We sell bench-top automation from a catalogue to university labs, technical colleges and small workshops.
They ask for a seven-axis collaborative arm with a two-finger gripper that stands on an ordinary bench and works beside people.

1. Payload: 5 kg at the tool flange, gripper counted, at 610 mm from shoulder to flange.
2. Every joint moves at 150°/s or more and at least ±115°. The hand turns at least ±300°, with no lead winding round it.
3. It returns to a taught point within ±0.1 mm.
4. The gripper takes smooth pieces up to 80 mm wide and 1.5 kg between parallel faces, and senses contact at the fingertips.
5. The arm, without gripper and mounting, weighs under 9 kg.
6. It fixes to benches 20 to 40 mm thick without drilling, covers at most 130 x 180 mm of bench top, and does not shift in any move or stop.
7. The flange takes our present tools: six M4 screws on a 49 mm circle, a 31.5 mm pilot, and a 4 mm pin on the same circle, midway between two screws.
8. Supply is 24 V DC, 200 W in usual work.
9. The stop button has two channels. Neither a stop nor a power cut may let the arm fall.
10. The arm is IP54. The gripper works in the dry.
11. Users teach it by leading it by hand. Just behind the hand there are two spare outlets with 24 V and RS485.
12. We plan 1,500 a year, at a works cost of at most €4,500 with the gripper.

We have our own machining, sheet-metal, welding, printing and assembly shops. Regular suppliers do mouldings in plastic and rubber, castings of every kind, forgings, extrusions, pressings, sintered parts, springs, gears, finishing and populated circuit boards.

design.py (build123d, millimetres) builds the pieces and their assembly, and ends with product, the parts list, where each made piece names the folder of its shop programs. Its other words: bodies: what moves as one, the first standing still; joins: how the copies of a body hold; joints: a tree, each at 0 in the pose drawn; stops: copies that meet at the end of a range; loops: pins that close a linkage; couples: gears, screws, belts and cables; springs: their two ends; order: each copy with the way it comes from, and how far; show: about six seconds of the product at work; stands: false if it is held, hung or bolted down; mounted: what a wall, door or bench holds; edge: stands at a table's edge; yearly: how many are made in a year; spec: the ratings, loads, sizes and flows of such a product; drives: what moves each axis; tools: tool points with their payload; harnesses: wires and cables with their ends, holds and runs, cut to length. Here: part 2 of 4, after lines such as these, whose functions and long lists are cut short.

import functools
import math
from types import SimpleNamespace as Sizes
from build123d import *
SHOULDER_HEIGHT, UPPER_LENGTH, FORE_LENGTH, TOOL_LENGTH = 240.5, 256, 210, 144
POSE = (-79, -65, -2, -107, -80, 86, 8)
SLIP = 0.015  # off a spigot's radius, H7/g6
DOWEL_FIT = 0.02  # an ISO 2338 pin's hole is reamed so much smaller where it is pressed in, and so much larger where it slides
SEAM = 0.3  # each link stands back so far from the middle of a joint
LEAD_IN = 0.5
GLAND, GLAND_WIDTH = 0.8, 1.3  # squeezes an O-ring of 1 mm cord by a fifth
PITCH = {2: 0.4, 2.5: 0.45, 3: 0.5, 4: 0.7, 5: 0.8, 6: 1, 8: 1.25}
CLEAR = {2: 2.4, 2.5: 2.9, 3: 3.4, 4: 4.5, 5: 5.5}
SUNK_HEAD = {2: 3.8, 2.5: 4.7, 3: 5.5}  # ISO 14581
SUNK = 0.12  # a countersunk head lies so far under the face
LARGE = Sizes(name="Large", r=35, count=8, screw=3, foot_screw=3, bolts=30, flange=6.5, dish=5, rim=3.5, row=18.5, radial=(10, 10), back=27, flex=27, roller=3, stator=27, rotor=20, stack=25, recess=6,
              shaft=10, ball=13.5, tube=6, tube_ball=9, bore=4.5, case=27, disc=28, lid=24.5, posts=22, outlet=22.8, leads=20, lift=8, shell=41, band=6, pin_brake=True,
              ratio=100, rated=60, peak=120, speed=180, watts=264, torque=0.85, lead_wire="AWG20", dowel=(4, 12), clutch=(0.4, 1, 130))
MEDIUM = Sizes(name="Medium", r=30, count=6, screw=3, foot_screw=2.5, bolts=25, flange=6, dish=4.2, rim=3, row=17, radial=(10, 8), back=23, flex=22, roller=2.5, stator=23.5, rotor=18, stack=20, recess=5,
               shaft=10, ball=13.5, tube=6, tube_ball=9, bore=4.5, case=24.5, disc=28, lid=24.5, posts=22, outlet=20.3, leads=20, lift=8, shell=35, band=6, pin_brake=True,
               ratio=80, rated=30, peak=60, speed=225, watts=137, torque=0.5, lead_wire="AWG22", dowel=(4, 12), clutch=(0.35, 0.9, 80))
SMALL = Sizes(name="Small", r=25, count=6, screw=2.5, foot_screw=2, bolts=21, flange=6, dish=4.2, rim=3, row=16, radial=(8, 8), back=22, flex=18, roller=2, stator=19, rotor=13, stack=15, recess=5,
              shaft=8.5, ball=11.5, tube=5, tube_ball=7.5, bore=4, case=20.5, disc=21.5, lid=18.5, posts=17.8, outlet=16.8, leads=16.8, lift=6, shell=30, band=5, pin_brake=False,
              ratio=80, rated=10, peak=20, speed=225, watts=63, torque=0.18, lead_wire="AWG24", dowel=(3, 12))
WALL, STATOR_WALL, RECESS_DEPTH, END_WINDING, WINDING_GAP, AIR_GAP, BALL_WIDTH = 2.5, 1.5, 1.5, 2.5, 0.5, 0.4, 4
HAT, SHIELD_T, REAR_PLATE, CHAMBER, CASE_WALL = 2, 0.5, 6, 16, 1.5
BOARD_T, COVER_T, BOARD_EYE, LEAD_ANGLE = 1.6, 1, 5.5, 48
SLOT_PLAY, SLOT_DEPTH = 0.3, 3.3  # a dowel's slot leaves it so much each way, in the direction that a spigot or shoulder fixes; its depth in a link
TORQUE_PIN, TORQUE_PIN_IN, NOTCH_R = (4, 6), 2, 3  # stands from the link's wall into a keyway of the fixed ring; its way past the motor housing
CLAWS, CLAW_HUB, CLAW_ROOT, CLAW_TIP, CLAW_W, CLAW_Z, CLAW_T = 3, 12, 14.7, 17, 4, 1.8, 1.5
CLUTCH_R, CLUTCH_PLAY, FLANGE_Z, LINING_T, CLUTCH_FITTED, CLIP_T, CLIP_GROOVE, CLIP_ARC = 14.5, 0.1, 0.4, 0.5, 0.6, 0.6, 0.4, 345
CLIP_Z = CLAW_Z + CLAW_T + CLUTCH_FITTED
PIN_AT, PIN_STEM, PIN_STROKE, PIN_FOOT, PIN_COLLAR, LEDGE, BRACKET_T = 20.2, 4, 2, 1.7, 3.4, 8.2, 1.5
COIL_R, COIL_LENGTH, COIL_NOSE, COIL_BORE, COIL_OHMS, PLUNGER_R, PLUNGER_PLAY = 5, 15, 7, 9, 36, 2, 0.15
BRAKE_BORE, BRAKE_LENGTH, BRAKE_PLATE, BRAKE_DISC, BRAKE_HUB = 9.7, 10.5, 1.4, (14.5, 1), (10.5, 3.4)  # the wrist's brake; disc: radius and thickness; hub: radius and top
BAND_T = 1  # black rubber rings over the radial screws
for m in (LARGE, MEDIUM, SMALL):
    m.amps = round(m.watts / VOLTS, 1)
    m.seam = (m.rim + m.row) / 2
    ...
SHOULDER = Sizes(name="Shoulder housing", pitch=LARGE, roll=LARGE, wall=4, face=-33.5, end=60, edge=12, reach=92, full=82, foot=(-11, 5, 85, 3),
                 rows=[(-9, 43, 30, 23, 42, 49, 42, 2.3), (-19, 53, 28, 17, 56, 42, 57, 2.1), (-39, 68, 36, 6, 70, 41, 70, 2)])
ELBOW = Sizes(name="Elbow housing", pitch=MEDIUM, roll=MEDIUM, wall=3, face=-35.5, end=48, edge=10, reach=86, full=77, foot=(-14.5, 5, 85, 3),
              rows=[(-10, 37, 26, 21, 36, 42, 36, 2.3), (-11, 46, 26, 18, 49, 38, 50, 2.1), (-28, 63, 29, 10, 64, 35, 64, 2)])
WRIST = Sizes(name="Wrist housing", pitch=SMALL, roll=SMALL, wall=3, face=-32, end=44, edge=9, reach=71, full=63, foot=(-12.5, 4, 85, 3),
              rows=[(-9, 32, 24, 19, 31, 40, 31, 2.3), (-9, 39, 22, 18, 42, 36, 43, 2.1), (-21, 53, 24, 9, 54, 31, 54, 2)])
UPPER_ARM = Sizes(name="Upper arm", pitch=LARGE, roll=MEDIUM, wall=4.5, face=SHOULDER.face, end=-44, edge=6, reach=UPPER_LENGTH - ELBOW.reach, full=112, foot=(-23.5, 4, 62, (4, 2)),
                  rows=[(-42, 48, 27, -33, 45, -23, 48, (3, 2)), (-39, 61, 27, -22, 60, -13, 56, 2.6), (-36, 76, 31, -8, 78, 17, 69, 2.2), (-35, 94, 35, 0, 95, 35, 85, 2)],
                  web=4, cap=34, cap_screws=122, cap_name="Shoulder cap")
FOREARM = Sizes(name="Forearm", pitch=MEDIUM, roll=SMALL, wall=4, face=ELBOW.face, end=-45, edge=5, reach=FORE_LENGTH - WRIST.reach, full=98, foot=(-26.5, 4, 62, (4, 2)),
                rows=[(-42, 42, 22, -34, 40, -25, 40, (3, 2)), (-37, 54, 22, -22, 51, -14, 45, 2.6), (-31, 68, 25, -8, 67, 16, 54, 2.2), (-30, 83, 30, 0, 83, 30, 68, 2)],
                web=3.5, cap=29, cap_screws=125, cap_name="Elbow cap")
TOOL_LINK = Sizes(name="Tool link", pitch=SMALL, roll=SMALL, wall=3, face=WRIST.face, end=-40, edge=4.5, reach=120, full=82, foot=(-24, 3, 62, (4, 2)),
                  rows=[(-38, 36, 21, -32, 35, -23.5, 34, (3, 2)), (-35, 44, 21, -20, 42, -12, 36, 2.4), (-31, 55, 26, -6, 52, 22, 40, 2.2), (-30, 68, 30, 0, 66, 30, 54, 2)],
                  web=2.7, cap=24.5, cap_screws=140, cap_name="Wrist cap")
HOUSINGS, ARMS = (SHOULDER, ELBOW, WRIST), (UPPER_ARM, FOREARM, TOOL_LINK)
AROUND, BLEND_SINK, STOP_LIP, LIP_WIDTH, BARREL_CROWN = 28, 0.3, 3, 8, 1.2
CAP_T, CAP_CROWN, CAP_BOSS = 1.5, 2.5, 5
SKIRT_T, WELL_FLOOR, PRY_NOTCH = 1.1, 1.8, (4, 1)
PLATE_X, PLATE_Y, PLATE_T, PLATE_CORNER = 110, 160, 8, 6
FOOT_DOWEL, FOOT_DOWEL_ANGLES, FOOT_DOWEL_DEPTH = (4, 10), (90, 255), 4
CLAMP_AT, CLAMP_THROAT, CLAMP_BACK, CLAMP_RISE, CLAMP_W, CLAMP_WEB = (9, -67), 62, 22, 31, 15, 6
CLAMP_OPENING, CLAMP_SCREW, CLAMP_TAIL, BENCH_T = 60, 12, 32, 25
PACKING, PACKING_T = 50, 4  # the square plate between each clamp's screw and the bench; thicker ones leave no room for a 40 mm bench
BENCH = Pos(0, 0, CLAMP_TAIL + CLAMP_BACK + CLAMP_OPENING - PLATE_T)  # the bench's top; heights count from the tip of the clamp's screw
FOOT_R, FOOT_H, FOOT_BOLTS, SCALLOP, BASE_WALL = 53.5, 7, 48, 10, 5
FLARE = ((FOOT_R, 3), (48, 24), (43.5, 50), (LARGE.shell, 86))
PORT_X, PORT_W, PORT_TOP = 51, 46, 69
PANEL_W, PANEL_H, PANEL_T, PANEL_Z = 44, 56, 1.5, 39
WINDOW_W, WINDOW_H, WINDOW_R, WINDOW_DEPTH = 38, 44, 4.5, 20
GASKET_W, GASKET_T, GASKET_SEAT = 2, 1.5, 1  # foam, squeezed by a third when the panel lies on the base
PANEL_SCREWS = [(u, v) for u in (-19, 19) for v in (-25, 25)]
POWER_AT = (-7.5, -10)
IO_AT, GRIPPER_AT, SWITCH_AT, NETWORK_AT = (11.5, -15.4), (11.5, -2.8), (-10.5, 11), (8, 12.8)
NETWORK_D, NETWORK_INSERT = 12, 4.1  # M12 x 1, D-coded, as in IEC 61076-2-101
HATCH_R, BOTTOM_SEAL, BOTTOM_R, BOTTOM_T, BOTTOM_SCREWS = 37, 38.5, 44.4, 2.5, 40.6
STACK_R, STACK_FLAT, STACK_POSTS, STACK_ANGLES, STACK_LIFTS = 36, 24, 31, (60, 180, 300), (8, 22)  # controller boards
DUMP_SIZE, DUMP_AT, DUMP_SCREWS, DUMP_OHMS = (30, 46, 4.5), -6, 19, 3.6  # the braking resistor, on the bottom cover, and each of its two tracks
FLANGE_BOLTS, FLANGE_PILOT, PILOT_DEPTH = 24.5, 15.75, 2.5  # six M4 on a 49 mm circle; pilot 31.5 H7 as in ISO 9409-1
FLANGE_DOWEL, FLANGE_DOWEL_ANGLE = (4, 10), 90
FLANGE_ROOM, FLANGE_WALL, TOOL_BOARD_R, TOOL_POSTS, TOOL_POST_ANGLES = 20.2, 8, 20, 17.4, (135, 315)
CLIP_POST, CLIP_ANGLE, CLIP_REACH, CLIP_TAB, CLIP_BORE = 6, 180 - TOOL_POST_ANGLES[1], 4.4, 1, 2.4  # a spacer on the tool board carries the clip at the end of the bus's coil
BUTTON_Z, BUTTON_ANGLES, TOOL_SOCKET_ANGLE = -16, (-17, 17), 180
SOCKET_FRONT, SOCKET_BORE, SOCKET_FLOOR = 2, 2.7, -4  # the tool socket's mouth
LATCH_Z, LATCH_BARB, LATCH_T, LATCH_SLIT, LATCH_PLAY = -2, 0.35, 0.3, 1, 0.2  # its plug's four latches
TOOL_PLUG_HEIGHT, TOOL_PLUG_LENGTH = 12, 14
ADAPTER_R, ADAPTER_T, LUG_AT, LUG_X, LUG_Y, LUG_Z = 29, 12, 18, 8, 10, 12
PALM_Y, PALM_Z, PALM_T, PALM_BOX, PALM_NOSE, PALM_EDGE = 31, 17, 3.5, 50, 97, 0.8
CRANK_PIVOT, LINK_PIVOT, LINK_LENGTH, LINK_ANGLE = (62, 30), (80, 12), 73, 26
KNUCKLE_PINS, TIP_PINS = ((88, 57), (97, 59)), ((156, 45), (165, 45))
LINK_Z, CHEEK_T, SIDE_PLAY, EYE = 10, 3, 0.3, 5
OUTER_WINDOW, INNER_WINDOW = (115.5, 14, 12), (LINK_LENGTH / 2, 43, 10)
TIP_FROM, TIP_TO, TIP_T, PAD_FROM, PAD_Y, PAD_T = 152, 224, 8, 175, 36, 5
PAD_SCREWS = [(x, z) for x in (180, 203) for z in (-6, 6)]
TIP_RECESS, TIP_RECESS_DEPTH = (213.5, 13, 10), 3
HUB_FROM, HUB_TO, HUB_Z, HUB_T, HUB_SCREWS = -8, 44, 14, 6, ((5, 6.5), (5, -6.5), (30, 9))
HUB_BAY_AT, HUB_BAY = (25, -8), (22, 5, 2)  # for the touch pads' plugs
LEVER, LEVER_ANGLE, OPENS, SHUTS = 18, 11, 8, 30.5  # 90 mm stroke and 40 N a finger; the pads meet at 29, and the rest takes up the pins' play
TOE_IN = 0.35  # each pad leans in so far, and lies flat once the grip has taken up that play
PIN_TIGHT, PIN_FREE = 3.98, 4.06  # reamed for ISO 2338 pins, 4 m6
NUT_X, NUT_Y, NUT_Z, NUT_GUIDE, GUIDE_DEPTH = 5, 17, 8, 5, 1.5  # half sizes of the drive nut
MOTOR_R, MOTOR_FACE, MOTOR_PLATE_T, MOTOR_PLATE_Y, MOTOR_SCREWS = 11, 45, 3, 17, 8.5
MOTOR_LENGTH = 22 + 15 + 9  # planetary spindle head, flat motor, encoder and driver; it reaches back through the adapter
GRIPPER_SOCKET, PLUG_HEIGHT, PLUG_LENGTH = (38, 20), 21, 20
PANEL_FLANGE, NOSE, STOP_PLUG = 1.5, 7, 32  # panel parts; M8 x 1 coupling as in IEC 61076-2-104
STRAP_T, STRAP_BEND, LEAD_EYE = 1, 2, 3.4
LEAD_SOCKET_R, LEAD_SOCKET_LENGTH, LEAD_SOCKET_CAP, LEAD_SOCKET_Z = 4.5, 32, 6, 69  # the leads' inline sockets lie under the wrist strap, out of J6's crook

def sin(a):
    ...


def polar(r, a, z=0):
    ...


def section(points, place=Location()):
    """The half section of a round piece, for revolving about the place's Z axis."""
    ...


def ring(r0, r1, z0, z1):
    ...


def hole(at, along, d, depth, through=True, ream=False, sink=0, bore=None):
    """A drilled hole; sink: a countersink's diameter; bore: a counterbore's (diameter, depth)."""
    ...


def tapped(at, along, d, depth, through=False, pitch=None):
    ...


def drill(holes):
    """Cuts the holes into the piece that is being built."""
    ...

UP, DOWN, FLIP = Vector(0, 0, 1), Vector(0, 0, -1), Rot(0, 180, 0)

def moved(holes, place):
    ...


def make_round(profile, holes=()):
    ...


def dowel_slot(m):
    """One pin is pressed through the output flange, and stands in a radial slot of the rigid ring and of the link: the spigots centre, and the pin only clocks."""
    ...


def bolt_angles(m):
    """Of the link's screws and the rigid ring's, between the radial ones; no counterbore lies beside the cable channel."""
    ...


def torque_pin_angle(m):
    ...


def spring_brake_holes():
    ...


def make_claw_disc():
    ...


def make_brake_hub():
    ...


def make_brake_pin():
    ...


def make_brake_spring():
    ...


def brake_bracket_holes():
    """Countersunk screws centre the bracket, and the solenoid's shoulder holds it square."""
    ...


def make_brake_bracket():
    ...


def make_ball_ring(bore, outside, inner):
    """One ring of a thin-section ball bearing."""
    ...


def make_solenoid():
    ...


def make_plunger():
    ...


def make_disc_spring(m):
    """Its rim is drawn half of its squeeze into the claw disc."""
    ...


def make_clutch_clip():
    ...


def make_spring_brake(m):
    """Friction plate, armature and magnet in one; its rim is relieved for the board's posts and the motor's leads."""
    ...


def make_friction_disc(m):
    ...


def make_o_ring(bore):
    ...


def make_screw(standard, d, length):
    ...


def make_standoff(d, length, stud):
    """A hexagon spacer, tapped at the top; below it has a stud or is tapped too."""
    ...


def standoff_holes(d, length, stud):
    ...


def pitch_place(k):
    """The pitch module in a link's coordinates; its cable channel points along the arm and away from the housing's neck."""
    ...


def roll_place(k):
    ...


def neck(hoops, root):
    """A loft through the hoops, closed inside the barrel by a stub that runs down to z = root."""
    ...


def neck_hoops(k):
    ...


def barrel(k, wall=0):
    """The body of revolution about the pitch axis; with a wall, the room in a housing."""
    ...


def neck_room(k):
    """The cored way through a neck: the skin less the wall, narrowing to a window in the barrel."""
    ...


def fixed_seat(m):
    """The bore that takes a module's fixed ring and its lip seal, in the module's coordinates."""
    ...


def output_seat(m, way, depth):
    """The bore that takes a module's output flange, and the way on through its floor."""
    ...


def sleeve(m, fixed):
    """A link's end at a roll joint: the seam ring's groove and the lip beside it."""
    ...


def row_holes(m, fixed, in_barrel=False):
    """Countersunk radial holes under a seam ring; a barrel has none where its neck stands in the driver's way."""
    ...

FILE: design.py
def torque_pin_hole(m):
    a = torque_pin_angle(m)
    return [hole(polar(m.shell - BAND_T, a, m.row), polar(-1, a), TORQUE_PIN[0] - DOWEL_FIT, m.shell - m.r, ream=True)]


def cap_screws(k):
    return [polar(k.cap - CAP_BOSS, k.cap_screws + a) for a in (0, 180)]


def link_holes(k):
    holes, m = Sizes(roll=moved(row_holes(k.roll, k in ARMS), roll_place(k))), k.pitch
    if k in HOUSINGS:
        holes.pitch, holes.cap = moved(row_holes(m, True, True), pitch_place(k)), []
        holes.dowels = moved(torque_pin_hole(m), pitch_place(k))
    else:
        holes.pitch = moved([hole(polar(m.bolts, a, -k.web), UP, CLEAR[m.screw], k.web) for a in bolt_angles(m)[0]], pitch_place(k))
        holes.cap = moved([tapped(p + DOWN * k.web, UP, 2, k.web, True) for p in cap_screws(k)], pitch_place(k))
        holes.dowels = moved(torque_pin_hole(k.roll), roll_place(k))
    return holes


def link_skin(k):
    m = k.pitch
    with BuildPart() as part:
        add(barrel(k))
        add(neck(neck_hoops(k), 0))
        revolve(section(sleeve(k.roll, k in ARMS), roll_place(k)), Axis.Z)
        if k in HOUSINGS:
            revolve(section(ring(m.shell - BAND_T, m.shell + 1, m.row - m.band / 2, m.row + m.band / 2), pitch_place(k)), Axis.Y, mode=Mode.SUBTRACT)
    return part.part


def make_housing(k):
    """Shoulder, elbow or wrist: sits on a roll output and holds a pitch module in its barrel."""
    m, holes = k.pitch, link_holes(k)
    with BuildPart() as part:
        add(link_skin(k))
        add(barrel(k, k.wall), mode=Mode.SUBTRACT)
        add(neck_room(k), mode=Mode.SUBTRACT)
        revolve(section(output_seat(k.roll, k.roll.r - LIP_WIDTH, STOP_LIP + 1), roll_place(k)), Axis.Z, mode=Mode.SUBTRACT)
        revolve(section(fixed_seat(m), pitch_place(k)), Axis.Y, mode=Mode.SUBTRACT)
        extrude(roll_place(k) * dowel_slot(k.roll), -SLOT_DEPTH, mode=Mode.SUBTRACT)
        drill(holes.roll + holes.pitch + holes.dowels)
    return part.part


def cap_pocket(k):
    """An O-ring lies on the ledge, and the cap's skirt squeezes it outward."""
    top = k.end - k.face
    ledge = top + CAP_T + GLAND_WIDTH
    return [(0, top), (k.cap, top), (k.cap, ledge), (k.cap - 1, ledge), (k.cap - 1, -k.web), (0, -k.web)]


def make_arm(k):
    """Upper arm, forearm or tool link: hangs on a pitch output and holds a roll module in its tube."""
    m, holes = k.pitch, link_holes(k)
    with BuildPart() as part:
        add(link_skin(k))
        add(neck_room(k), mode=Mode.SUBTRACT)
        revolve(section(fixed_seat(k.roll), roll_place(k)), Axis.Z, mode=Mode.SUBTRACT)
        revolve(section(output_seat(m, m.bolts - 5, k.web + 1), pitch_place(k)), Axis.Y, mode=Mode.SUBTRACT)
        revolve(section(cap_pocket(k), pitch_place(k)), Axis.Y, mode=Mode.SUBTRACT)
        with BuildSketch(Plane(pitch_place(k))):
            SlotCenterPoint((0, k.cap / 2), (0, k.cap - 1.5 - m.channel / 2), m.channel)
        extrude(amount=-k.web, mode=Mode.SUBTRACT)
        extrude(pitch_place(k) * dowel_slot(m), -max(k.web, SLOT_DEPTH), mode=Mode.SUBTRACT)
        drill(holes.roll + holes.pitch + holes.cap + holes.dowels)
    return part.part


def cap_dome(k, inside=False):
    """z = 0 is the rim's underside, from which the skirt hangs."""
    r, skirt, tip = k.cap - 0.15, k.cap - GLAND, 0.1 - GLAND_WIDTH
    with BuildPart() as part:
        with BuildSketch(Plane.XZ):
            with BuildLine():
                if inside:
                    Polyline((0, CAP_CROWN), (0, tip), (skirt - SKIRT_T + 0.02, tip), (skirt - SKIRT_T, 0))
                    TangentArc((0, CAP_CROWN), (skirt - SKIRT_T, 0), tangent=(1, 0))
                else:
                    Polyline((0, CAP_CROWN + CAP_T), (0, tip), (skirt - 0.15, tip), (skirt - 0.02, tip + 0.3), (skirt, 0), (r, 0), (r - 0.08, CAP_T))
                    TangentArc((0, CAP_CROWN + CAP_T), (r - 0.08, CAP_T), tangent=(1, 0))
            make_face()
        revolve(axis=Axis.Z)
    return part.part


def cap_drop(k):
    return k.face - k.web - k.end - CAP_T


def cap_wells(k):
    return [Pos(-p.X, p.Y) for p in cap_screws(k)]


def cap_boss(k):
    return make_round([(0, -cap_drop(k)), (3.3, -cap_drop(k)), (3.5, CAP_T), (0, CAP_T)])


def make_cap(k):
    floor = -cap_drop(k)
    well = make_round([(0, floor), (1.2, floor), (1.25, floor + WELL_FLOOR), (2.15, floor + WELL_FLOOR), (2.35, CAP_CROWN + CAP_T), (0, CAP_CROWN + CAP_T)])
    boss = cap_boss(k)
    with BuildPart() as part:
        add(cap_dome(k))
        add(cap_dome(k, inside=True), mode=Mode.SUBTRACT)
        with Locations(*cap_wells(k)):
            add(boss)
            add(well, mode=Mode.SUBTRACT)
        with BuildSketch():
            with Locations((0, k.cap)):
                RectangleRounded(PRY_NOTCH[0], 2 * PRY_NOTCH[1], 0.4)
        extrude(amount=CAP_T + CAP_CROWN, taper=-2, mode=Mode.SUBTRACT)
    return part.part


# ================================================================ Base
J1_PLACE = Pos(0, 0, SHOULDER_HEIGHT - SHOULDER.reach) * Rot(0, 0, -90) * FLIP
PANEL = Plane((PORT_X, 0, PANEL_Z), x_dir=(0, 1, 0), z_dir=(1, 0, 0))
DIAGONALS = (45, 135, 225, 315)


def base_cone(wall=0):
    top = J1_PLACE.position.Z - (LARGE.back if wall else LARGE.row + LARGE.band / 2)
    flare = [(r - wall, z) for r, z in FLARE]
    if wall:
        flare[0] = (flare[0][0] - 1.2, FOOT_H)
    floor = [(0, FOOT_H)] if wall else [(0, 0), (FOOT_R, 0)]
    with BuildPart() as part:
        with BuildSketch(Plane.XZ):
            with BuildLine():
                Spline(*flare, tangents=[polar(1, 106), (0, 1)])
                Polyline(flare[-1], (flare[-1][0], top), (0, top), *floor, flare[0])
            make_face()
        revolve(axis=Axis.Z)
    return part.part


def port_boss(face):
    """The flat pad for the panel; its top falls to both sides, for draft."""
    with BuildPart() as part:
        with BuildSketch(Plane.YZ) as sketch:
            Polygon((-PORT_W / 2, 4), (0, 3.2), (PORT_W / 2, 4), (PORT_W / 2, PORT_TOP), (0, PORT_TOP + 0.8), (-PORT_W / 2, PORT_TOP), align=None)
            fillet([v for v in sketch.vertices() if abs(v.X) > 1], 3)
        extrude(amount=face)
    return part.part


def window(grow=0):
    with BuildSketch() as sketch:
        RectangleRounded(WINDOW_W + 2 * grow, WINDOW_H + 2 * grow, WINDOW_R + grow)
    return sketch.sketch


def base_room():
    with BuildPart() as part:
        add(base_cone(BASE_WALL))
        with PolarLocations(FOOT_BOLTS, 4, DIAGONALS[0]):
            Cylinder(SCALLOP / 2 + BASE_WALL, 2 * FLARE[-1][1], mode=Mode.SUBTRACT)
    return part.part


def base_holes():
    return Sizes(roll=moved(row_holes(LARGE, True) + torque_pin_hole(LARGE), J1_PLACE),
                 feet=[hole(polar(FOOT_BOLTS, a), UP, CLEAR[5], FOOT_H) for a in DIAGONALS],
                 dowels=[hole(polar(FOOT_BOLTS, a), UP, FOOT_DOWEL[0] + DOWEL_FIT, FOOT_DOWEL_DEPTH, through=False, ream=True) for a in FOOT_DOWEL_ANGLES[:1]],
                 bottom=[tapped(polar(BOTTOM_SCREWS, a + 45, BOTTOM_T), UP, 2.5, FOOT_H - BOTTOM_T, True) for a in DIAGONALS],
                 panel=moved([tapped(p, DOWN, 2.5, 5.5) for p in PANEL_SCREWS], PANEL.location))


def foot_slot():
    """The first dowel locates the base; the second stands in this slot, which points at the first, and only clocks it."""
    first, second = (polar(FOOT_BOLTS, a) for a in FOOT_DOWEL_ANGLES)
    with BuildSketch() as sketch:
        SlotCenterPoint(second, second + (first - second).normalized() * SLOT_PLAY, FOOT_DOWEL[0] + DOWEL_FIT)
    return sketch.sketch


def make_base():
    holes = base_holes()
    with BuildPart() as part:
        add(base_cone())
        add(port_boss(PORT_X))
        revolve(section(sleeve(LARGE, True), J1_PLACE), Axis.Z)
        add(base_room(), mode=Mode.SUBTRACT)
        revolve(section(fixed_seat(LARGE), J1_PLACE), Axis.Z, mode=Mode.SUBTRACT)
        revolve(section([(0, 0), (BOTTOM_R, 0), (BOTTOM_R, BOTTOM_T), (BOTTOM_SEAL, BOTTOM_T), (BOTTOM_SEAL, BOTTOM_T + GLAND), (HATCH_R, BOTTOM_T + GLAND),
                         (HATCH_R, FOOT_H + 1), (0, FOOT_H + 1)]), Axis.Z, mode=Mode.SUBTRACT)
        split(bisect_by=PANEL, keep=Keep.BOTTOM)
        extrude(PANEL * window(), -WINDOW_DEPTH, mode=Mode.SUBTRACT)
        extrude(PANEL * window(GASKET_W), -GASKET_SEAT, mode=Mode.SUBTRACT)
        with BuildSketch(Plane.XY.offset(FOOT_H)):
            with PolarLocations(FOOT_BOLTS, 4, DIAGONALS[0]):
                Circle(SCALLOP / 2)
        extrude(amount=PORT_TOP, mode=Mode.SUBTRACT)
        extrude(foot_slot(), FOOT_DOWEL_DEPTH, UP, mode=Mode.SUBTRACT)
        drill(holes.roll + holes.feet + holes.dowels + holes.bottom + holes.panel)
    return part.part


def table_plate_holes():
    return ([tapped(polar(FOOT_BOLTS, a, PLATE_T), DOWN, 5, PLATE_T, True) for a in DIAGONALS]
            + pin_holes([polar(FOOT_BOLTS, a) for a in FOOT_DOWEL_ANGLES], PLATE_T, PLATE_T))


def make_table_plate():
    with BuildPart() as part:
        with BuildSketch():
            RectangleRounded(PLATE_X, PLATE_Y, PLATE_CORNER)
        extrude(amount=PLATE_T)
        drill(table_plate_holes())
    return part.part


def make_packing_plate():
    """Spreads the push of a clamp's screw over a soft bench; z = 0 is the face on the screw's pad."""
    with BuildPart() as part:
        with BuildSketch():
            RectangleRounded(PACKING, PACKING, PLATE_CORNER)
        extrude(amount=PACKING_T)
    return part.part


def make_bench_clamp():
    """A forged G-clamp, screwed up under the bench; the origin is the middle of its anvil's face."""
    back, jaw, pad = CLAMP_THROAT + CLAMP_BACK, -CLAMP_OPENING, -PLATE_T - BENCH_T - PACKING_T
    tip = jaw - CLAMP_BACK - CLAMP_TAIL
    with BuildPart() as part:
        with BuildSketch(Plane.XZ) as frame:
            Polygon((-6, 2), (-6, 10), (28, CLAMP_RISE), (back, CLAMP_RISE), (back, jaw - CLAMP_BACK), (0, jaw - CLAMP_BACK), (0, jaw), (CLAMP_THROAT, jaw),
                    (CLAMP_THROAT, CLAMP_RISE - CLAMP_BACK), (24, CLAMP_RISE - CLAMP_BACK), (6, 2), align=None)
            fillet([v for v in frame.vertices() if v.X > back - 1 or 20 < v.X < 30], 30)
            fillet([v for v in frame.vertices() if abs(v.X - CLAMP_THROAT) < 0.1], 9)
        extrude(amount=CLAMP_W / 2, both=True)
        with BuildSketch(Plane.XZ.offset(CLAMP_WEB / 2), Plane.XZ.offset(-CLAMP_W / 2)):
            offset(frame.sketch_local, -4)
        extrude(amount=(CLAMP_W - CLAMP_WEB) / 2, dir=(0, -1, 0), mode=Mode.SUBTRACT)
        revolve(section([(0, 0), (9, 0, 0.5), (9, 6, 2), (0, 6)]), Axis.Z)
        revolve(section([(0, pad), (11, pad), (11, pad - 6, 4), (CLAMP_SCREW / 2, pad - 6), (CLAMP_SCREW / 2, jaw + 1), (11, jaw + 1, 1), (11, jaw - CLAMP_BACK - 1, 1),
                         (CLAMP_SCREW / 2, jaw - CLAMP_BACK - 1), (CLAMP_SCREW / 2, tip, 1), (0, tip)]), Axis.Z)
        with Locations((0, 0, tip + 7)):
            Cylinder(3, 80, rotation=(90, 0, 0))
    return part.part


def dump_resistor_holes():
    return [tapped((DUMP_AT, y, 0), UP, 2.5, DUMP_SIZE[2], True) for y in (-DUMP_SCREWS, DUMP_SCREWS)]


def make_dump_resistor():
    with BuildPart() as part:
        with BuildSketch():
            with Locations((DUMP_AT, 0)):
                RectangleRounded(*DUMP_SIZE[:2], 2)
        extrude(amount=DUMP_SIZE[2])
        drill(dump_resistor_holes())
    return part.part


def bottom_cover_holes():
    spots = [polar(BOTTOM_SCREWS, a + 45) for a in DIAGONALS] + [polar(STACK_POSTS, a) for a in STACK_ANGLES] + [h.at for h in dump_resistor_holes()]
    return [hole(p, UP, CLEAR[2.5], BOTTOM_T, sink=SUNK_HEAD[2.5] + 2 * SUNK) for p in spots]


def make_bottom_cover():
    return make_round(ring(0, BOTTOM_R - 0.2, 0, BOTTOM_T), bottom_cover_holes())


def make_port_panel():
    with BuildPart() as part:
        with BuildSketch():
            RectangleRounded(PANEL_W, PANEL_H, 3)
            for spots, d in ((PANEL_SCREWS, CLEAR[2.5]), ([POWER_AT], 16.2), ([SWITCH_AT, NETWORK_AT], 12.2), ([IO_AT, GRIPPER_AT], 8.2)):
                with Locations(*spots):
                    Circle(d / 2, mode=Mode.SUBTRACT)
        extrude(amount=PANEL_T)
    return part.part


def make_panel_gasket():
    with BuildPart() as part:
        extrude(window(GASKET_W), GASKET_T)
        extrude(window(), GASKET_T, mode=Mode.SUBTRACT)
    return part.part


def make_stack_board(flat):
    """The power board and the controller board; the flat clears the panel's sockets."""
    with BuildPart() as part:
        with BuildSketch():
            Circle(STACK_R)
            split(bisect_by=Plane.YZ.offset(STACK_FLAT), keep=Keep.BOTTOM)
            if flat < STACK_FLAT:
                with Locations((flat + 20, 0)):
                    RectangleRounded(40, 42, 3, mode=Mode.SUBTRACT)
            with Locations(*[polar(STACK_POSTS, a) for a in STACK_ANGLES]):
                Circle(1.35, mode=Mode.SUBTRACT)
        extrude(amount=BOARD_T)
    return part.part


def make_power_board():
    return make_stack_board(STACK_FLAT)


def make_controller_board():
    return make_stack_board(4)


def make_flange_part(front, hollow=0):
    """A button or socket of the tool flange: M8 body behind z = 0, flange and nose in front. The socket has a groove for its plug's latches."""
    groove, ledge = hollow + LATCH_BARB + 0.05, LATCH_Z + LATCH_PLAY
    mouth = [(hollow, front, 0.3), (hollow, ledge), (groove, ledge), (groove, SOCKET_FLOOR), (0, SOCKET_FLOOR)] if hollow else [(0, front)]
    behind = 9 if hollow else 10
    return make_round([(0, -behind), (4, -behind), (4, 0), (5.2, 0), (5.2, 1.2, 0.4), (3.5, 1.2), (3.5, front), *mouth])


def make_panel_part(d, behind, nose, front, hollow=0):
    """A round socket or switch: threaded body behind z = 0; in front a flange, undercut for its O-ring, and the nose."""
    r, mouth = d / 2, [(hollow, front), (hollow, 1), (0, 1)] if hollow else [(0, front)]
    return make_round([(0, -behind), (r, -behind), (r, GLAND), (r + GLAND_WIDTH, GLAND), (r + GLAND_WIDTH, 0), (r + 1.9, 0), (r + 1.9, PANEL_FLANGE, 0.4),
                       (nose / 2, PANEL_FLANGE), (nose / 2, front), *mouth])


def make_panel_nut(d):
    with BuildPart() as part:
        with BuildSketch():
            RegularPolygon(d / 2 + 1.2, 6, major_radius=False, rotation=30)
            Circle(d / 2, mode=Mode.SUBTRACT)
        extrude(amount=2.5)
    return part.part


def make_network_bung():
    r = NETWORK_D / 2
    return make_round([(0, NOSE), (r, NOSE), (r, 2), (r + 1.5, 2, 0.4), (r + 1.5, NOSE + 2, 0.8), (0, NOSE + 2)])


def coupling(d, hollow, r, length):
    """A plug's insert, and the nut that screws onto a socket's nose."""
    return [(0, 1), (hollow, 1), (hollow, NOSE), (d / 2, NOSE), (d / 2, 2), (r, 2, 0.4), (r, length, 0.4)]


def make_power_plug():
    return make_round([*coupling(15, 6, 9, 11), (7.5, 11), (7.5, 30), (6, 34), (6.8, 34), (6.8, 41, 0.5), (0, 41)])


def make_stop_plug():
    return make_round([*coupling(8, 2.7, 5, 10), (4.5, 10), (4.5, 24), (3, STOP_PLUG), (0, STOP_PLUG)])


def strap_outline(r, leads, grow):
    """Tight round the link, and pressed down on both sides of the leads."""
    first, last = sorted(leads)
    with BuildSketch() as sketch:
        with BuildLine(mode=Mode.PRIVATE):
            eye = CenterArc((0, 0), r + LEAD_EYE - STRAP_BEND, first, last - first)
        SlotArc(eye, 2 * (STRAP_BEND + grow))
        Circle(r + grow)
    return sketch.sketch


def socket_strap_outline(r, leads, grow):
    """Drawn tight over the link and the leads' sockets."""
    with BuildSketch() as sketch:
        Circle(r + grow)
        with Locations(*[polar(r + LEAD_SOCKET_R, a) for a in leads]):
            Circle(LEAD_SOCKET_R + grow)
        make_hull(mode=Mode.REPLACE)
    return sketch.sketch


def make_strap(outline, r, width, leads):
    with BuildPart() as part:
        extrude(outline(r, leads, STRAP_T), width / 2, both=True)
        extrude(outline(r, leads, 0), width / 2, both=True, mode=Mode.SUBTRACT)
    return part.part


def make_lead_socket():
    """An M8 cable socket as in IEC 61076-2-104, with its cap on; the lead enters at z = 0."""
    r, mouth = LEAD_SOCKET_R, LEAD_SOCKET_LENGTH
    return make_round([(0, 0), (3, 0), (r, 8), (r, mouth - 0.5), (r - 0.5, mouth), (r, mouth + 0.5), (r, mouth + LEAD_SOCKET_CAP, 0.8), (0, mouth + LEAD_SOCKET_CAP)])


# ================================================================ Tool flange
J7_OUTPUT = Pos(0, 0, TOOL_LINK.reach - TOOL_LENGTH) * FLIP


def tool_flange_profile():
    m, face = SMALL, J7_OUTPUT.position.Z
    mouth = face - m.seam + SEAM
    return [(m.r, mouth, LEAD_IN), (m.shell, mouth, 0.3), (m.shell, 0, 1), (FLANGE_PILOT, 0, LEAD_IN), (FLANGE_PILOT, -PILOT_DEPTH), (0, -PILOT_DEPTH), (0, 2.5 - FLANGE_WALL),
            (15, 2.5 - FLANGE_WALL), (15, -FLANGE_WALL), (FLANGE_ROOM, -FLANGE_WALL), (FLANGE_ROOM, face), (m.r, face)]


def tool_flange_groove():
    z = J7_OUTPUT.position.Z - SMALL.rim
    return ring(SMALL.shell - BAND_T, SMALL.shell, z - SMALL.band / 2, z + SMALL.band / 2)


def flange_dowel_hole(along, depth, fit):
    return [hole(polar(FLANGE_BOLTS, FLANGE_DOWEL_ANGLE), along, FLANGE_DOWEL[0] + fit, depth, through=False, ream=True)]

def tool_flange_holes():
    return Sizes(roll=moved(row_holes(SMALL, False), J7_OUTPUT), dowel=flange_dowel_hole(DOWN, FLANGE_DOWEL[1] / 2 + 0.5, DOWEL_FIT),
                 face=[tapped(polar(FLANGE_BOLTS, a), DOWN, 4, 6) for a in range(0, 360, 60)],
                 board=[tapped(polar(TOOL_POSTS, a, -FLANGE_WALL), UP, 2, 3.6) for a in TOOL_POST_ANGLES],
                 side=[tapped(polar(SMALL.shell, a, BUTTON_Z), polar(-1, a), 8, SMALL.shell - FLANGE_ROOM + 1, True, 0.5) for a in (*BUTTON_ANGLES, TOOL_SOCKET_ANGLE)])


def make_tool_flange():
    holes = tool_flange_holes()
    with BuildPart() as part:
        revolve(section(tool_flange_profile()), Axis.Z)
        revolve(section(tool_flange_groove()), Axis.Z, mode=Mode.SUBTRACT)
        extrude(J7_OUTPUT * dowel_slot(SMALL), -SLOT_DEPTH, mode=Mode.SUBTRACT)
        drill(holes.roll + holes.face + holes.dowel + holes.board + holes.side)
    return part.part


def make_cable_clip():
    """The screw's hole is on the axis; the cable runs along Y."""
    with BuildPart() as part:
        with BuildSketch(Plane.XZ):
            with Locations((-CLIP_REACH, CLIP_TAB / 2)):
                Rectangle(CLIP_REACH + 2.2, CLIP_TAB, align=(Align.MIN, Align.CENTER))
                Circle((CLIP_BORE + CLIP_TAB) / 2)
                Circle(CLIP_BORE / 2, mode=Mode.SUBTRACT)
        extrude(amount=2.2, both=True)
        drill([hole((0, 0, 0), UP, 2.2, CLIP_TAB)])
    return part.part


def make_tool_board():
    return make_round(ring(0, TOOL_BOARD_R, 0, BOARD_T), [hole(polar(TOOL_POSTS, 180 - a), UP, 2.2, BOARD_T) for a in TOOL_POST_ANGLES])


# ================================================================ Gripper: two parallelograms, worked by one nut on a lead screw
OUTER_PIN, INNER_PIN = (Vector(p) + polar(LINK_LENGTH, LINK_ANGLE) for p in (CRANK_PIVOT, LINK_PIVOT))
LEVER_PIN = Vector(CRANK_PIVOT) + polar(LEVER, LEVER_ANGLE - 90)
NUT_TRAVEL = [LEVER * (sin(LEVER_ANGLE + a) - sin(LEVER_ANGLE)) for a in (-SHUTS, OPENS)]
TOED = Pos(PAD_FROM, PAD_Y) * Rot(0, 0, -TOE_IN) * Pos(-PAD_FROM, -PAD_Y)
PALM_IN, PALM_REAR = PALM_Z - PALM_T, ADAPTER_T + LUG_X + 0.5
PIVOTS = [(x, side * y) for x, y in (CRANK_PIVOT, LINK_PIVOT) for side in (1, -1)]


def adapter_profile():
    bore = MOTOR_R + 0.5
    return [(bore, -2), (FLANGE_PILOT - SLIP, -2, LEAD_IN), (FLANGE_PILOT - SLIP, 0), (ADAPTER_R, 0, LEAD_IN), (ADAPTER_R, ADAPTER_T + LUG_X), (bore, ADAPTER_T + LUG_X)]


def adapter_holes():
    return Sizes(face=[hole(polar(FLANGE_BOLTS, a, ADAPTER_T), DOWN, CLEAR[4], ADAPTER_T, bore=(7.4, 4.5)) for a in range(0, 360, 60)],
                 dowel=flange_dowel_hole(UP, FLANGE_DOWEL[1] / 2, -DOWEL_FIT),
                 hub=[tapped((z, -math.sqrt(ADAPTER_R ** 2 - z ** 2) - 0.2, x), (0, 1, 0), 2.5, 5.5) for x, z in HUB_SCREWS[:2]],
                 lugs=[tapped((LUG_Z / 2, y, ADAPTER_T + LUG_X / 2), (-1, 0, 0), 3, LUG_Z, True) for y in (-LUG_AT, LUG_AT)])


def make_adapter():
    holes = adapter_holes()
    with BuildPart() as part:
        revolve(section(adapter_profile()), Axis.Z)
        with BuildSketch(Plane.XY.offset(ADAPTER_T)):
            Circle(ADAPTER_R + 1)
            with Locations((0, -LUG_AT), (0, LUG_AT)):
                RectangleRounded(LUG_Z, LUG_Y, 1, mode=Mode.SUBTRACT)
        extrude(amount=LUG_X, mode=Mode.SUBTRACT)
        drill(holes.face + holes.dowel + holes.hub + holes.lugs)
    return part.part


def palm_outline():
    (cx, cy), (lx, ly) = CRANK_PIVOT, LINK_PIVOT
    half = [(ADAPTER_T, PALM_Y), (PALM_BOX, PALM_Y), (cx - 3, cy + 7), (cx + 8, cy + 5), (lx + 8, ly + 7), (PALM_NOSE, 7)]
    with BuildSketch() as sketch:
        Polygon(*[(x, -y) for x, y in half], *half[::-1], align=None)
        fillet([v for v in sketch.vertices() if v.X > ADAPTER_T + 1], 7)
    return sketch.sketch


def palm_holes(lower):
    return Sizes(lugs=[hole((ADAPTER_T + LUG_X / 2, y, PALM_Z), DOWN, CLEAR[3], PALM_Z - LUG_Z / 2, bore=(6, 3.5)) for y in (-LUG_AT, LUG_AT)],
                 pivots=[hole((x, y, PALM_IN), UP, CLEAR[3], PALM_T, bore=(5, GUIDE_DEPTH)) for x, y in PIVOTS],
                 socket=[tapped((GRIPPER_SOCKET[0], -GRIPPER_SOCKET[1], PALM_Z), DOWN, 8, PALM_T, True, 0.5)] * lower,
                 hub=[tapped((x, PALM_Y, z), (0, -1, 0), 2.5, 4, True) for x, z in HUB_SCREWS[2:] if not lower])


def palm_room():
    """Open for the links, with room for the motor and its wires."""
    with BuildSketch() as sketch:
        with Locations((PALM_BOX, 0)):
            Rectangle(PALM_NOSE, 4 * PALM_Y, align=(Align.MIN, Align.CENTER))
        Rectangle(2 * PALM_NOSE, 2 * MOTOR_R + 1)
        with Locations((PALM_REAR, 0)):
            RectangleRounded(MOTOR_FACE - 2 - PALM_REAR, 2 * PALM_Y - 8, 3.2, align=(Align.MIN, Align.CENTER))
    return sketch.sketch


def lug_seat():
    with BuildSketch() as sketch:
        RectangleRounded(2 * (PALM_REAR + 4), 2 * LUG_AT + LUG_Y + 0.1, 3.2)
    return sketch.sketch


def motor_plate_slot():
    with BuildSketch() as sketch:
        with Locations((MOTOR_FACE + MOTOR_PLATE_T / 2, 0)):
            SlotCenterToCenter(2 * MOTOR_PLATE_Y, MOTOR_PLATE_T + 0.1, rotation=90)
    return sketch.sketch


def nut_guide():
    """Its ends are the nut's stops."""
    with BuildSketch() as sketch:
        with Locations((LEVER_PIN.X + sum(NUT_TRAVEL) / 2, 0)):
            RectangleRounded(2 * NUT_X + NUT_TRAVEL[1] - NUT_TRAVEL[0], 2 * NUT_GUIDE + 0.1, 2.1)
    return sketch.sketch


def make_palm(lower):
    """One half of the gripper's body; the halves meet at z = 0."""
    holes = palm_holes(lower)
    with BuildPart() as part:
        extrude(palm_outline(), PALM_Z)
        chamfer(part.faces().sort_by(Axis.Z)[-1].edges(), PALM_EDGE)
        extrude(palm_room(), PALM_IN, mode=Mode.SUBTRACT)
        extrude(lug_seat(), LUG_Z / 2, mode=Mode.SUBTRACT)
        extrude(motor_plate_slot(), LUG_Z / 2, mode=Mode.SUBTRACT)
        extrude(nut_guide(), PALM_IN + GUIDE_DEPTH, mode=Mode.SUBTRACT)
        drill(holes.lugs + holes.pivots + holes.socket + holes.hub)
    return part.part


def make_motor_plate():
    with BuildPart() as part:
        with BuildSketch():
            Rectangle(2 * MOTOR_PLATE_Y, LUG_Z - 0.1)
            Circle(3.5, mode=Mode.SUBTRACT)
            with Locations((-MOTOR_SCREWS, 0), (MOTOR_SCREWS, 0)):
                Circle(CLEAR[2] / 2, mode=Mode.SUBTRACT)
        extrude(amount=MOTOR_PLATE_T)
    return part.part


def drive_nut_holes():
    return [tapped((NUT_X, 0, 0), (-1, 0, 0), 6, 2 * NUT_X, True)]


def nut_forks():
    with BuildSketch() as sketch:
        with Locations((0, -NUT_Y), (0, NUT_Y)):
            SlotCenterToCenter(12, 4.1, rotation=90)
    return sketch.sketch


def make_drive_nut():
    with BuildPart() as part:
        with BuildSketch():
            RectangleRounded(2 * NUT_X, 2 * NUT_Y, 1)
            add(nut_forks(), mode=Mode.SUBTRACT)
        extrude(amount=NUT_Z, both=True)
        with BuildSketch():
            RectangleRounded(2 * NUT_X, 2 * NUT_GUIDE, 2.5)
        extrude(amount=PALM_IN + GUIDE_DEPTH - 0.1, both=True)
        drill(drive_nut_holes())
    return part.part


def bar_outline(*spots):
    """A bar with round ends through the spots."""
    with BuildSketch() as sketch:
        for a, b in zip(spots, spots[1:]):
            SlotCenterPoint((Vector(a) + Vector(b)) / 2, b, 2 * EYE)
        offset(amount=4)
        offset(amount=-4)
    return sketch.sketch


def pin_holes(spots, top, depth, d=PIN_TIGHT):
    return [hole(Vector(p) + UP * top, DOWN, d, depth, ream=True) for p in spots]


def crank_holes():
    return pin_holes([LEVER_PIN, *KNUCKLE_PINS], CHEEK_T, CHEEK_T) + pin_holes([CRANK_PIVOT], CHEEK_T, CHEEK_T, 5)


def make_crank():
    with BuildPart() as part:
        extrude(bar_outline(LEVER_PIN, CRANK_PIVOT, *KNUCKLE_PINS), CHEEK_T, UP)
        drill(crank_holes())
    return part.part


def finger_plate_holes():
    return pin_holes([OUTER_PIN, INNER_PIN, *TIP_PINS], CHEEK_T, CHEEK_T)


def make_finger_plate():
    with BuildPart() as part:
        extrude(bar_outline(OUTER_PIN, INNER_PIN, TIP_PINS[1]), CHEEK_T, UP)
        drill(finger_plate_holes())
    return part.part


def link_window(x, length, width):
    with BuildSketch() as sketch:
        with Locations((x, 0)):
            RectangleRounded(length, width, 3.2)
    return sketch.sketch


def outer_link_holes():
    return pin_holes(KNUCKLE_PINS, LINK_Z, 2 * LINK_Z) + pin_holes([OUTER_PIN], LINK_Z, 2 * LINK_Z, PIN_FREE)


def make_outer_link():
    """Pinned fast between two cranks, so that the fingers always stay parallel."""
    with BuildPart() as part:
        extrude(bar_outline(*KNUCKLE_PINS, OUTER_PIN), LINK_Z, both=True)
        extrude(Plane.XZ * link_window(*OUTER_WINDOW), -2 * OUTER_PIN.Y, mode=Mode.SUBTRACT)
        drill(outer_link_holes())
    return part.part


def inner_link_holes():
    return pin_holes([(0, 0)], PALM_IN - SIDE_PLAY, 2 * (PALM_IN - SIDE_PLAY), 5) + pin_holes([(LINK_LENGTH, 0)], LINK_Z, 2 * LINK_Z, PIN_FREE)


def make_inner_link():
    with BuildPart() as part:
        extrude(bar_outline((0, 0), (LINK_LENGTH, 0)), LINK_Z, both=True)
        Cylinder(EYE, 2 * (PALM_IN - SIDE_PLAY))
        extrude(Plane.XZ * link_window(*INNER_WINDOW), EYE, both=True, mode=Mode.SUBTRACT)
        drill(inner_link_holes())
    return part.part


def fingertip_holes():
    top = LINK_Z + SIDE_PLAY
    return Sizes(pins=pin_holes(TIP_PINS, top, 2 * top), pad=moved([hole((x, PAD_Y + PAD_T + TIP_T, z), (0, -1, 0), CLEAR[2.5], TIP_T) for x, z in PAD_SCREWS], TOED))


def make_fingertip():
    holes = fingertip_holes()
    with BuildPart() as part:
        with BuildSketch(Plane(TOED)) as sketch:
            with Locations((TIP_FROM, PAD_Y + PAD_T)):
                Rectangle(TIP_TO - TIP_FROM, TIP_T, align=Align.MIN)
            fillet(sketch.vertices().group_by(Axis.Y)[-1].sort_by(Axis.X)[-1], 6)
        extrude(amount=LINK_Z + SIDE_PLAY, both=True)
        extrude(Plane.XZ.offset(TIP_RECESS_DEPTH - PAD_Y - PAD_T - TIP_T) * link_window(*TIP_RECESS), -TIP_T, mode=Mode.SUBTRACT)
        drill(holes.pins + holes.pad)
    return part.part


def touch_pad_holes():
    return [tapped((x, PAD_Y + PAD_T, z), (0, -1, 0), 2.5, 4.5, True) for x, z in PAD_SCREWS]


def make_touch_pad():
    with BuildPart() as part:
        with Locations((PAD_FROM, PAD_Y)):
            Box(TIP_TO - PAD_FROM, PAD_T, 2 * LINK_Z, align=(Align.MIN, Align.MIN, Align.CENTER))
        fillet(part.edges().filter_by(Axis.Y), 3)
        drill(touch_pad_holes())
    return part.part


def sensor_hub_holes():
    return [hole((x, PALM_Y + HUB_T, z), (0, -1, 0), CLEAR[2.5], 2 * HUB_T, bore=(5.2, 1)) for x, z in HUB_SCREWS]


def make_sensor_hub():
    """It lies on the palm's side, with a saddle on the adapter's rim."""
    with BuildPart() as part:
        with Locations((HUB_FROM, PALM_Y)):
            Box(HUB_TO - HUB_FROM, HUB_T, 2 * HUB_Z, align=(Align.MIN, Align.MIN, Align.CENTER))
        fillet(part.edges().filter_by(Axis.Y), 3)
        with BuildSketch(Plane.YZ.offset(1)):
            Rectangle(PALM_Y, 2 * HUB_Z - 6, align=(Align.MIN, Align.CENTER))
            Circle(ADAPTER_R, mode=Mode.SUBTRACT)
        extrude(amount=ADAPTER_T - 2)
        with BuildSketch(Plane.XZ.offset(-PALM_Y - HUB_T)):
            with Locations(HUB_BAY_AT):
                RectangleRounded(*HUB_BAY[:2], 0.5)
        extrude(amount=HUB_BAY[2], mode=Mode.SUBTRACT)
        drill(sensor_hub_holes())
    return part.part


def pivot_pin_holes():
    return [tapped((0, 0, way * (PALM_IN + GUIDE_DEPTH)), (0, 0, -way), 3, 6) for way in (1, -1)]


def pivot_pin_profile():
    end = PALM_IN + GUIDE_DEPTH
    return [(0, -end), (2.47, -end, 0.3), (2.47, end, 0.3), (0, end)]


def make_pivot_pin():
    return make_round(pivot_pin_profile(), pivot_pin_holes())


def make_dowel(d, length):
    return make_round([(0, 0), (d / 2, 0, 0.4), (d / 2, length, 0.4), (0, length)])


def gripper_motor_holes():
    return [tapped((x, 0, 0), DOWN, 2, 4, True) for x in (-MOTOR_SCREWS, MOTOR_SCREWS)]


def make_gripper_motor():
    return make_round([(0, -MOTOR_LENGTH), (MOTOR_R, -MOTOR_LENGTH, 0.5), (MOTOR_R, 0, 0.3), (3.05, 0), (3.05, -6), (0, -6)], gripper_motor_holes())


SPINDLE = LEVER_PIN.X + NUT_TRAVEL[1] + NUT_X + 1 - MOTOR_FACE


def make_spindle():
    return make_round([(0, -5.95), (3, -5.95), (3, SPINDLE, 0.5), (0, SPINDLE)])


def make_angled_plug():
    """An M8 plug on the socket's axis Z; the cable leaves toward +X."""
    with BuildPart() as part:
        revolve(section([*coupling(8, 2.7, 5, 10), (4.5, 10), (4.5, PLUG_HEIGHT + 4.5, 1.5), (0, PLUG_HEIGHT + 4.5)]), Axis.Z)
        with Locations((PLUG_LENGTH / 2, 0, PLUG_HEIGHT)):
            Cylinder(3.8, PLUG_LENGTH, rotation=(0, 90, 0))
    return part.part


def make_tool_plug():
    """A keyed push-pull plug on the tool socket's axis Z; its sleeve draws the latches in. The leads leave toward -Y."""
    tip, nose, top = SOCKET_FLOOR + LATCH_PLAY, SOCKET_BORE - SLIP, TOOL_PLUG_HEIGHT + 4.5
    with BuildPart() as part:
        revolve(section([(nose - LATCH_T, tip), (nose, tip), (SOCKET_BORE + LATCH_BARB, LATCH_Z), (nose, LATCH_Z), (nose, SOCKET_FRONT), (nose - LATCH_T, SOCKET_FRONT)]), Axis.Z)
        with PolarLocations(nose, 4):
            Box(nose, LATCH_SLIT, -2 * SOCKET_FLOOR, mode=Mode.SUBTRACT)
        revolve(section([(0, tip), (1.9, tip), (1.9, SOCKET_FRONT), (5, SOCKET_FRONT, 0.4), (5, 7, 0.4), (4.5, 7), (4.5, top, 1.5), (0, top)]), Axis.Z)
        with Locations((0, -TOOL_PLUG_LENGTH / 2, TOOL_PLUG_HEIGHT)):
            Cylinder(3.8, TOOL_PLUG_LENGTH, rotation=(90, 0, 0))
    return part.part


# ================================================================ Parts list
# Every screw goes in with medium threadlocker, which also seals the bottom cover's holes, and the buttons and the socket in the tool flange.
# Only the screws of the caps and of the sensor hub go in dry, with a nylon patch.
PIECES, SHAPES, PLACES, BODIES = {}, {}, {}, {"base": []}
JOINS, JOINTS, COUPLES, DRIVES, STOPS, SPRINGS, LOOPS, HARNESSES = [], [], [], [], [], [], [], []
WHITE, BLACK, AL, CAST = "#efeee6 paint", "#1c1c1e anodised aluminium", "aluminium 6061-T6", "aluminium A356"  # castings are brought to T6 before they are machined


def made(name, material, finish, maker, *sizes, **more):
    PIECES[name] = {"folder": name.lower().replace(" ", "_"), "material": material, "finish": finish, **more}
    SHAPES[name] = functools.partial(maker, *sizes)
    return name


def bought(name, what, material, finish, grams, maker, *sizes, **more):
    PIECES[name] = {"bought": what, "material": material, "finish": finish, "grams": grams, **more}
    SHAPES[name] = functools.partial(maker, *sizes)
    return name


def threads(holes):
    return [{"male": False, "d": h.d, "pitch": h.tap, "from": list(h.at), "to": list(h.at + h.along * h.depth)} for h in holes]


def male(d, start, end, pitch=None):
    return [{"male": True, "d": d, "pitch": pitch or PITCH[d], "from": [0, 0, start], "to": [0, 0, end]}]


def screw(standard, d, length):
    kind = {"ISO4762": "Cap", "ISO7045": "Pan", "ISO7380": "Button", "ISO14581": "Countersunk"}[standard]
    name = f"{kind} screw M{d}x{length}"
    PIECES[name] = {"bought": f"{standard} M{d}x{length}", "finish": "stainless steel" if kind == "Button" or d == 5 else "blackened steel"}
    if kind == "Countersunk":
        PIECES[name].update(bought=f"countersunk Torx screw ISO 14581 M{d} x {length}, class 10.9", material="bolt steel 23MnB4", grams=round(0.007 * d * d * length, 2),
                            threads=male(d, (d - SUNK_HEAD[d]) / 2, -length))
    SHAPES[name] = functools.partial(make_screw, standard, d, length)
    return name


def standoff(d, length, stud):
    return bought(f"Standoff M{d}x{length}", f"hexagon standoff M{d} x {length}, {'male' if stud else 'female'}-female", "brass C360", "brass", round(0.016 * d * d * length, 1),
                  make_standoff, d, length, stud, threads=threads(standoff_holes(d, length, stud)) + (male(d, 0, -stud) if stud else []))


def coupling_nut(d):
    return threads([tapped((0, 0, 2), UP, d, NOSE - 2, True, 1)])


def o_ring(bore):
    return bought(f"O-ring {bore:g}x1", f"ORING {bore:g}x1", "rubber NBR", "black rubber", 0.1, make_o_ring, bore)


def dowel(d, length):
    name = f"Dowel pin {d:g}x{length}"
    PIECES[name], SHAPES[name] = {"bought": f"ISO2338 {d:g}x{length}", "finish": "stainless steel"}, functools.partial(make_dowel, d, length)
    return name


def put(name, body, place):
    PLACES.setdefault(name, []).append(place)
    BODIES.setdefault(body, []).append(f"{name}-{len(PLACES[name])}")
    return BODIES[body][-1]


def copies(name):
    shape = SHAPES[name]()
    return [place * shape for place in PLACES[name]]


def at(place, *point):
    return [round(v, 4) for v in (place * Pos(*point)).position]


def way(place, *direction):
    return [round(v, 7) for v in (place * Pos(*direction)).position - place.position]


def step(names, place, direction, travel):
    return {"put": [names] if isinstance(names, str) else list(names), "from": way(place, direction), "travel": travel}


def screwed(name, body, place, holes, travel=30):
    """Puts a screw in each hole, and gives the steps that drive them."""
    steps = {}
    for h in holes:
        seat = h.at + h.along * (h.bore[1] if h.bore else SUNK if h.sink else 0)
        copy = put(name, body, place * Plane(seat, z_dir=-h.along).location)
        steps.setdefault(tuple(round(v, 3) for v in h.along), step([], place, -h.along, travel))["put"].append(copy)
    return list(steps.values())


def doweled(size, into, body, place, holes, proud):
    """Presses a pin into each hole until it stands so proud, and gives the step."""
    pins = [put(dowel(*size), body, place * Plane(h.at - h.along * proud, z_dir=h.along).location) for h in holes]
    JOINS.extend([pin, into, "press"] for pin in pins)
    return step(pins, place, -holes[0].along, 20)


def hinge(name, on, moves, place, point=(0, 0, 0), axis=UP, **more):
    JOINTS.append({"name": name, "type": "hinge", "on": on, "moves": moves, "at": at(place, point), "axis": way(place, axis), **more})


# ---- Each link's frame: Z along the arm, Y the pitch axis
LINKS = ("base", "shoulder", "upper arm", "elbow", "forearm", "wrist", "tool link", "flange")
FRAMES = [BENCH * Pos(0, 0, PLATE_T)]
for i, (rise, angle) in enumerate(zip((SHOULDER_HEIGHT, 0, UPPER_LENGTH, 0, FORE_LENGTH, 0, TOOL_LENGTH), POSE)):
    FRAMES.append(FRAMES[-1] * Pos(0, 0, rise) * (Rot(0, angle, 0) if i % 2 else Rot(0, 0, angle)))
SHELLS = (None, SHOULDER, UPPER_ARM, ELBOW, FOREARM, WRIST, TOOL_LINK)
SHELL_PLACES = [frame * FLIP if i % 2 else frame for i, frame in enumerate(FRAMES[:7])]
FIXED = [FRAMES[0] * J1_PLACE] + [p * (pitch_place(k) if k in HOUSINGS else roll_place(k)) for k, p in zip(SHELLS[1:], SHELL_PLACES[1:])]
OUTPUT = [p * (roll_place(k) if k in HOUSINGS else pitch_place(k)) for k, p in zip(SHELLS[1:], SHELL_PLACES[1:])] + [FRAMES[7] * J7_OUTPUT]
MODULES = (LARGE, LARGE, MEDIUM, MEDIUM, SMALL, SMALL, SMALL)
GRAMS = {"Large": dict(rigid=81, race=120, flex=35, wave=115, stator=152, rotor=145), "Medium": dict(rigid=59, race=78, flex=27, wave=63, stator=80, rotor=81),
         "Small": dict(rigid=38, race=54, flex=20, wave=39, stator=49, rotor=23)}


def ball_bearing(bore, outside, inner_body, outer_body, place):
    """The wide clearance class leaves room for the press fit, and for the aluminium shafts to grow when warm."""
    number = {5: 6700, 6: 6701, 8.5: 6703, 10: 6704}[bore]
    what = f"ball bearing {number}-2RS C3, {2 * bore:g} x {2 * outside:g} x {BALL_WIDTH}"
    return [put(bought(f"Bearing {number} {side} ring", what, "bearing steel 100Cr6", "steel", round(share * (outside ** 2 - bore ** 2), 1), make_ball_ring, bore, outside, side == "inner"), body, place)
            for side, body, share in (("inner", inner_body, 0.025), ("outer", outer_body, 0.045))]


def pin_brake(joint, m, body, floor):
    """Drawn released: the solenoid holds the pin's collar above the claws. Without power the spring drops it between them.
    The coil gets 24 V for 50 ms (16 W, 750 ampere-turns: 1 N across the open gap, 0.6 N when hot), and then a quarter of that voltage to hold.
    The claw disc is squeezed between a lining and a disc spring, and slips at 1 N m (large) or 0.6 N m (medium) if the pin falls at speed:
    100 or 48 N m at the joint, and 85 N on the pin."""
    slide, fast, slips, collar = f"{joint} brake pin", f"{joint} rotor", f"{joint} claw disc", PIN_STROKE + PIN_COLLAR
    coil, axis = f"tubular pull solenoid {2 * COIL_R} x {COIL_LENGTH}, nose M{COIL_NOSE} x 0.5, {COIL_OHMS} ohm, 1 W held, pulsed at 24 V, {PIN_STROKE} mm stroke", floor * Pos(0, PIN_AT)
    washer, (t, free, newtons) = f"{2 * CLUTCH_R:g} x {2 * (CLAW_HUB + CLUTCH_PLAY):g}", m.clutch
    clutch = [put(made("Brake hub", "free-cutting steel 11SMnPb30", "blackened steel", make_brake_hub), fast, floor),
              put(bought("Clutch lining", f"dry friction washer {washer} x {LINING_T}", "phenolic laminate", "brown plastic", 0.2, make_round, ring(CLAW_HUB + CLUTCH_PLAY, CLUTCH_R, -LINING_T, 0)), fast, floor * Pos(0, 0, CLAW_Z)),
              put(made("Claw disc", "spring steel", "blackened steel", make_claw_disc), slips, floor * Pos(0, 0, CLAW_Z)),
              put(bought(f"{m.name} disc spring", f"disc spring {washer} x {t}, free height {free}, {newtons} N", "spring steel", "blackened steel", round(1.6 * t, 2), make_disc_spring, m, flexible=True),
                  fast, floor * Pos(0, 0, CLAW_Z + CLAW_T)),
              put(bought("Clutch clip", f"flat-wire snap ring for a {2 * CLAW_HUB} mm shaft, {CLIP_T} thick", "spring steel", "blackened steel", 0.6, make_clutch_clip, flexible=True), fast, floor * Pos(0, 0, CLIP_Z))]
    pin = put(made("Brake pin", "phosphor bronze", "bronze", make_brake_pin), slide, axis * Pos(0, 0, PIN_STROKE))
    plunger = put(bought("Solenoid plunger", coil, "mild steel S235", "steel", 1.1, make_plunger), slide, axis * Pos(0, 0, collar))
    spring = put(made("Brake spring", "stainless steel 304", "stainless steel", make_brake_spring), body, axis * Pos(0, 0, collar))
    bracket = put(made("Brake bracket", "stainless steel 304", "stainless steel", make_brake_bracket), body, floor * Pos(0, 0, LEDGE))
    solenoid = put(bought("Brake solenoid", coil, "mild steel S235", "zinc steel", 7, make_solenoid, threads=male(COIL_NOSE, BRACKET_T, 0, 0.5)), body, axis * Pos(0, 0, LEDGE))
    JOINS.append([pin, plunger, "glue"])
    hinge(slips, fast, slips, floor, (0, 0, CLAW_Z + CLAW_T / 2), holds_by=[clutch[3], clutch[2]])
    JOINTS.append({"name": slide, "type": "slide", "on": body, "moves": slide, "at": at(axis), "axis": way(axis, UP), "range": [-PIN_STROKE, 0]})
    DRIVES.append({"joint": slide, "by": [solenoid, plunger], "rated": 0.6, "peak": 1, "speed": 100})
    STOPS.append({"joint": slide, "at": 0, "between": [plunger, solenoid]})
    SPRINGS.append({"copy": spring, "from": [body, at(axis, 0, 0, LEDGE)], "to": [slide, at(axis, 0, 0, collar)]})
    steps = [{"group": f"{joint} clutch", "steps": [{"put": clutch[:1]}, *[step(copy, floor, UP, 15) for copy in clutch[1:]]]}, step(f"@{joint} clutch", floor, UP, 30),
             {"group": f"{joint} brake", "steps": [{"put": [solenoid, plunger]}, step(bracket, floor, DOWN, 15), step(spring, floor, DOWN, 15), step(pin, floor, DOWN, 15)]},
             step(f"@{joint} brake", floor, UP, 30), *screwed(screw("ISO14581", 2, 6), body, floor * Pos(0, 0, LEDGE), brake_bracket_holes().screws)]
    return solenoid, steps


def spring_brake(joint, m, body, floor):
    """Drawn released. Its springs press both faces of the disc with 33 N. The coil gets 24 V for 50 ms (250 ampere-turns; 150 lift the armature), and then a third of that voltage to hold."""
    what = f"spring-applied friction brake {2 * (m.case - CASE_WALL - 0.2):g} x {BRAKE_LENGTH}, bore {2 * BRAKE_BORE:g}, 0.25 N m, {COIL_OHMS} ohm, 1.8 W held, pulsed at 24 V"
    coil = put(bought("Wrist brake body", what, "mild steel S235", "zinc steel", 50, make_spring_brake, m), body, floor)
    disc = put(bought("Wrist brake disc", what, "mild steel S235", "steel", 6, make_friction_disc, m), f"{joint} rotor", floor)
    return coil, [step([coil, disc], floor, UP, 30), *screwed(screw("ISO4762", 2, 16), body, floor, spring_brake_holes())]
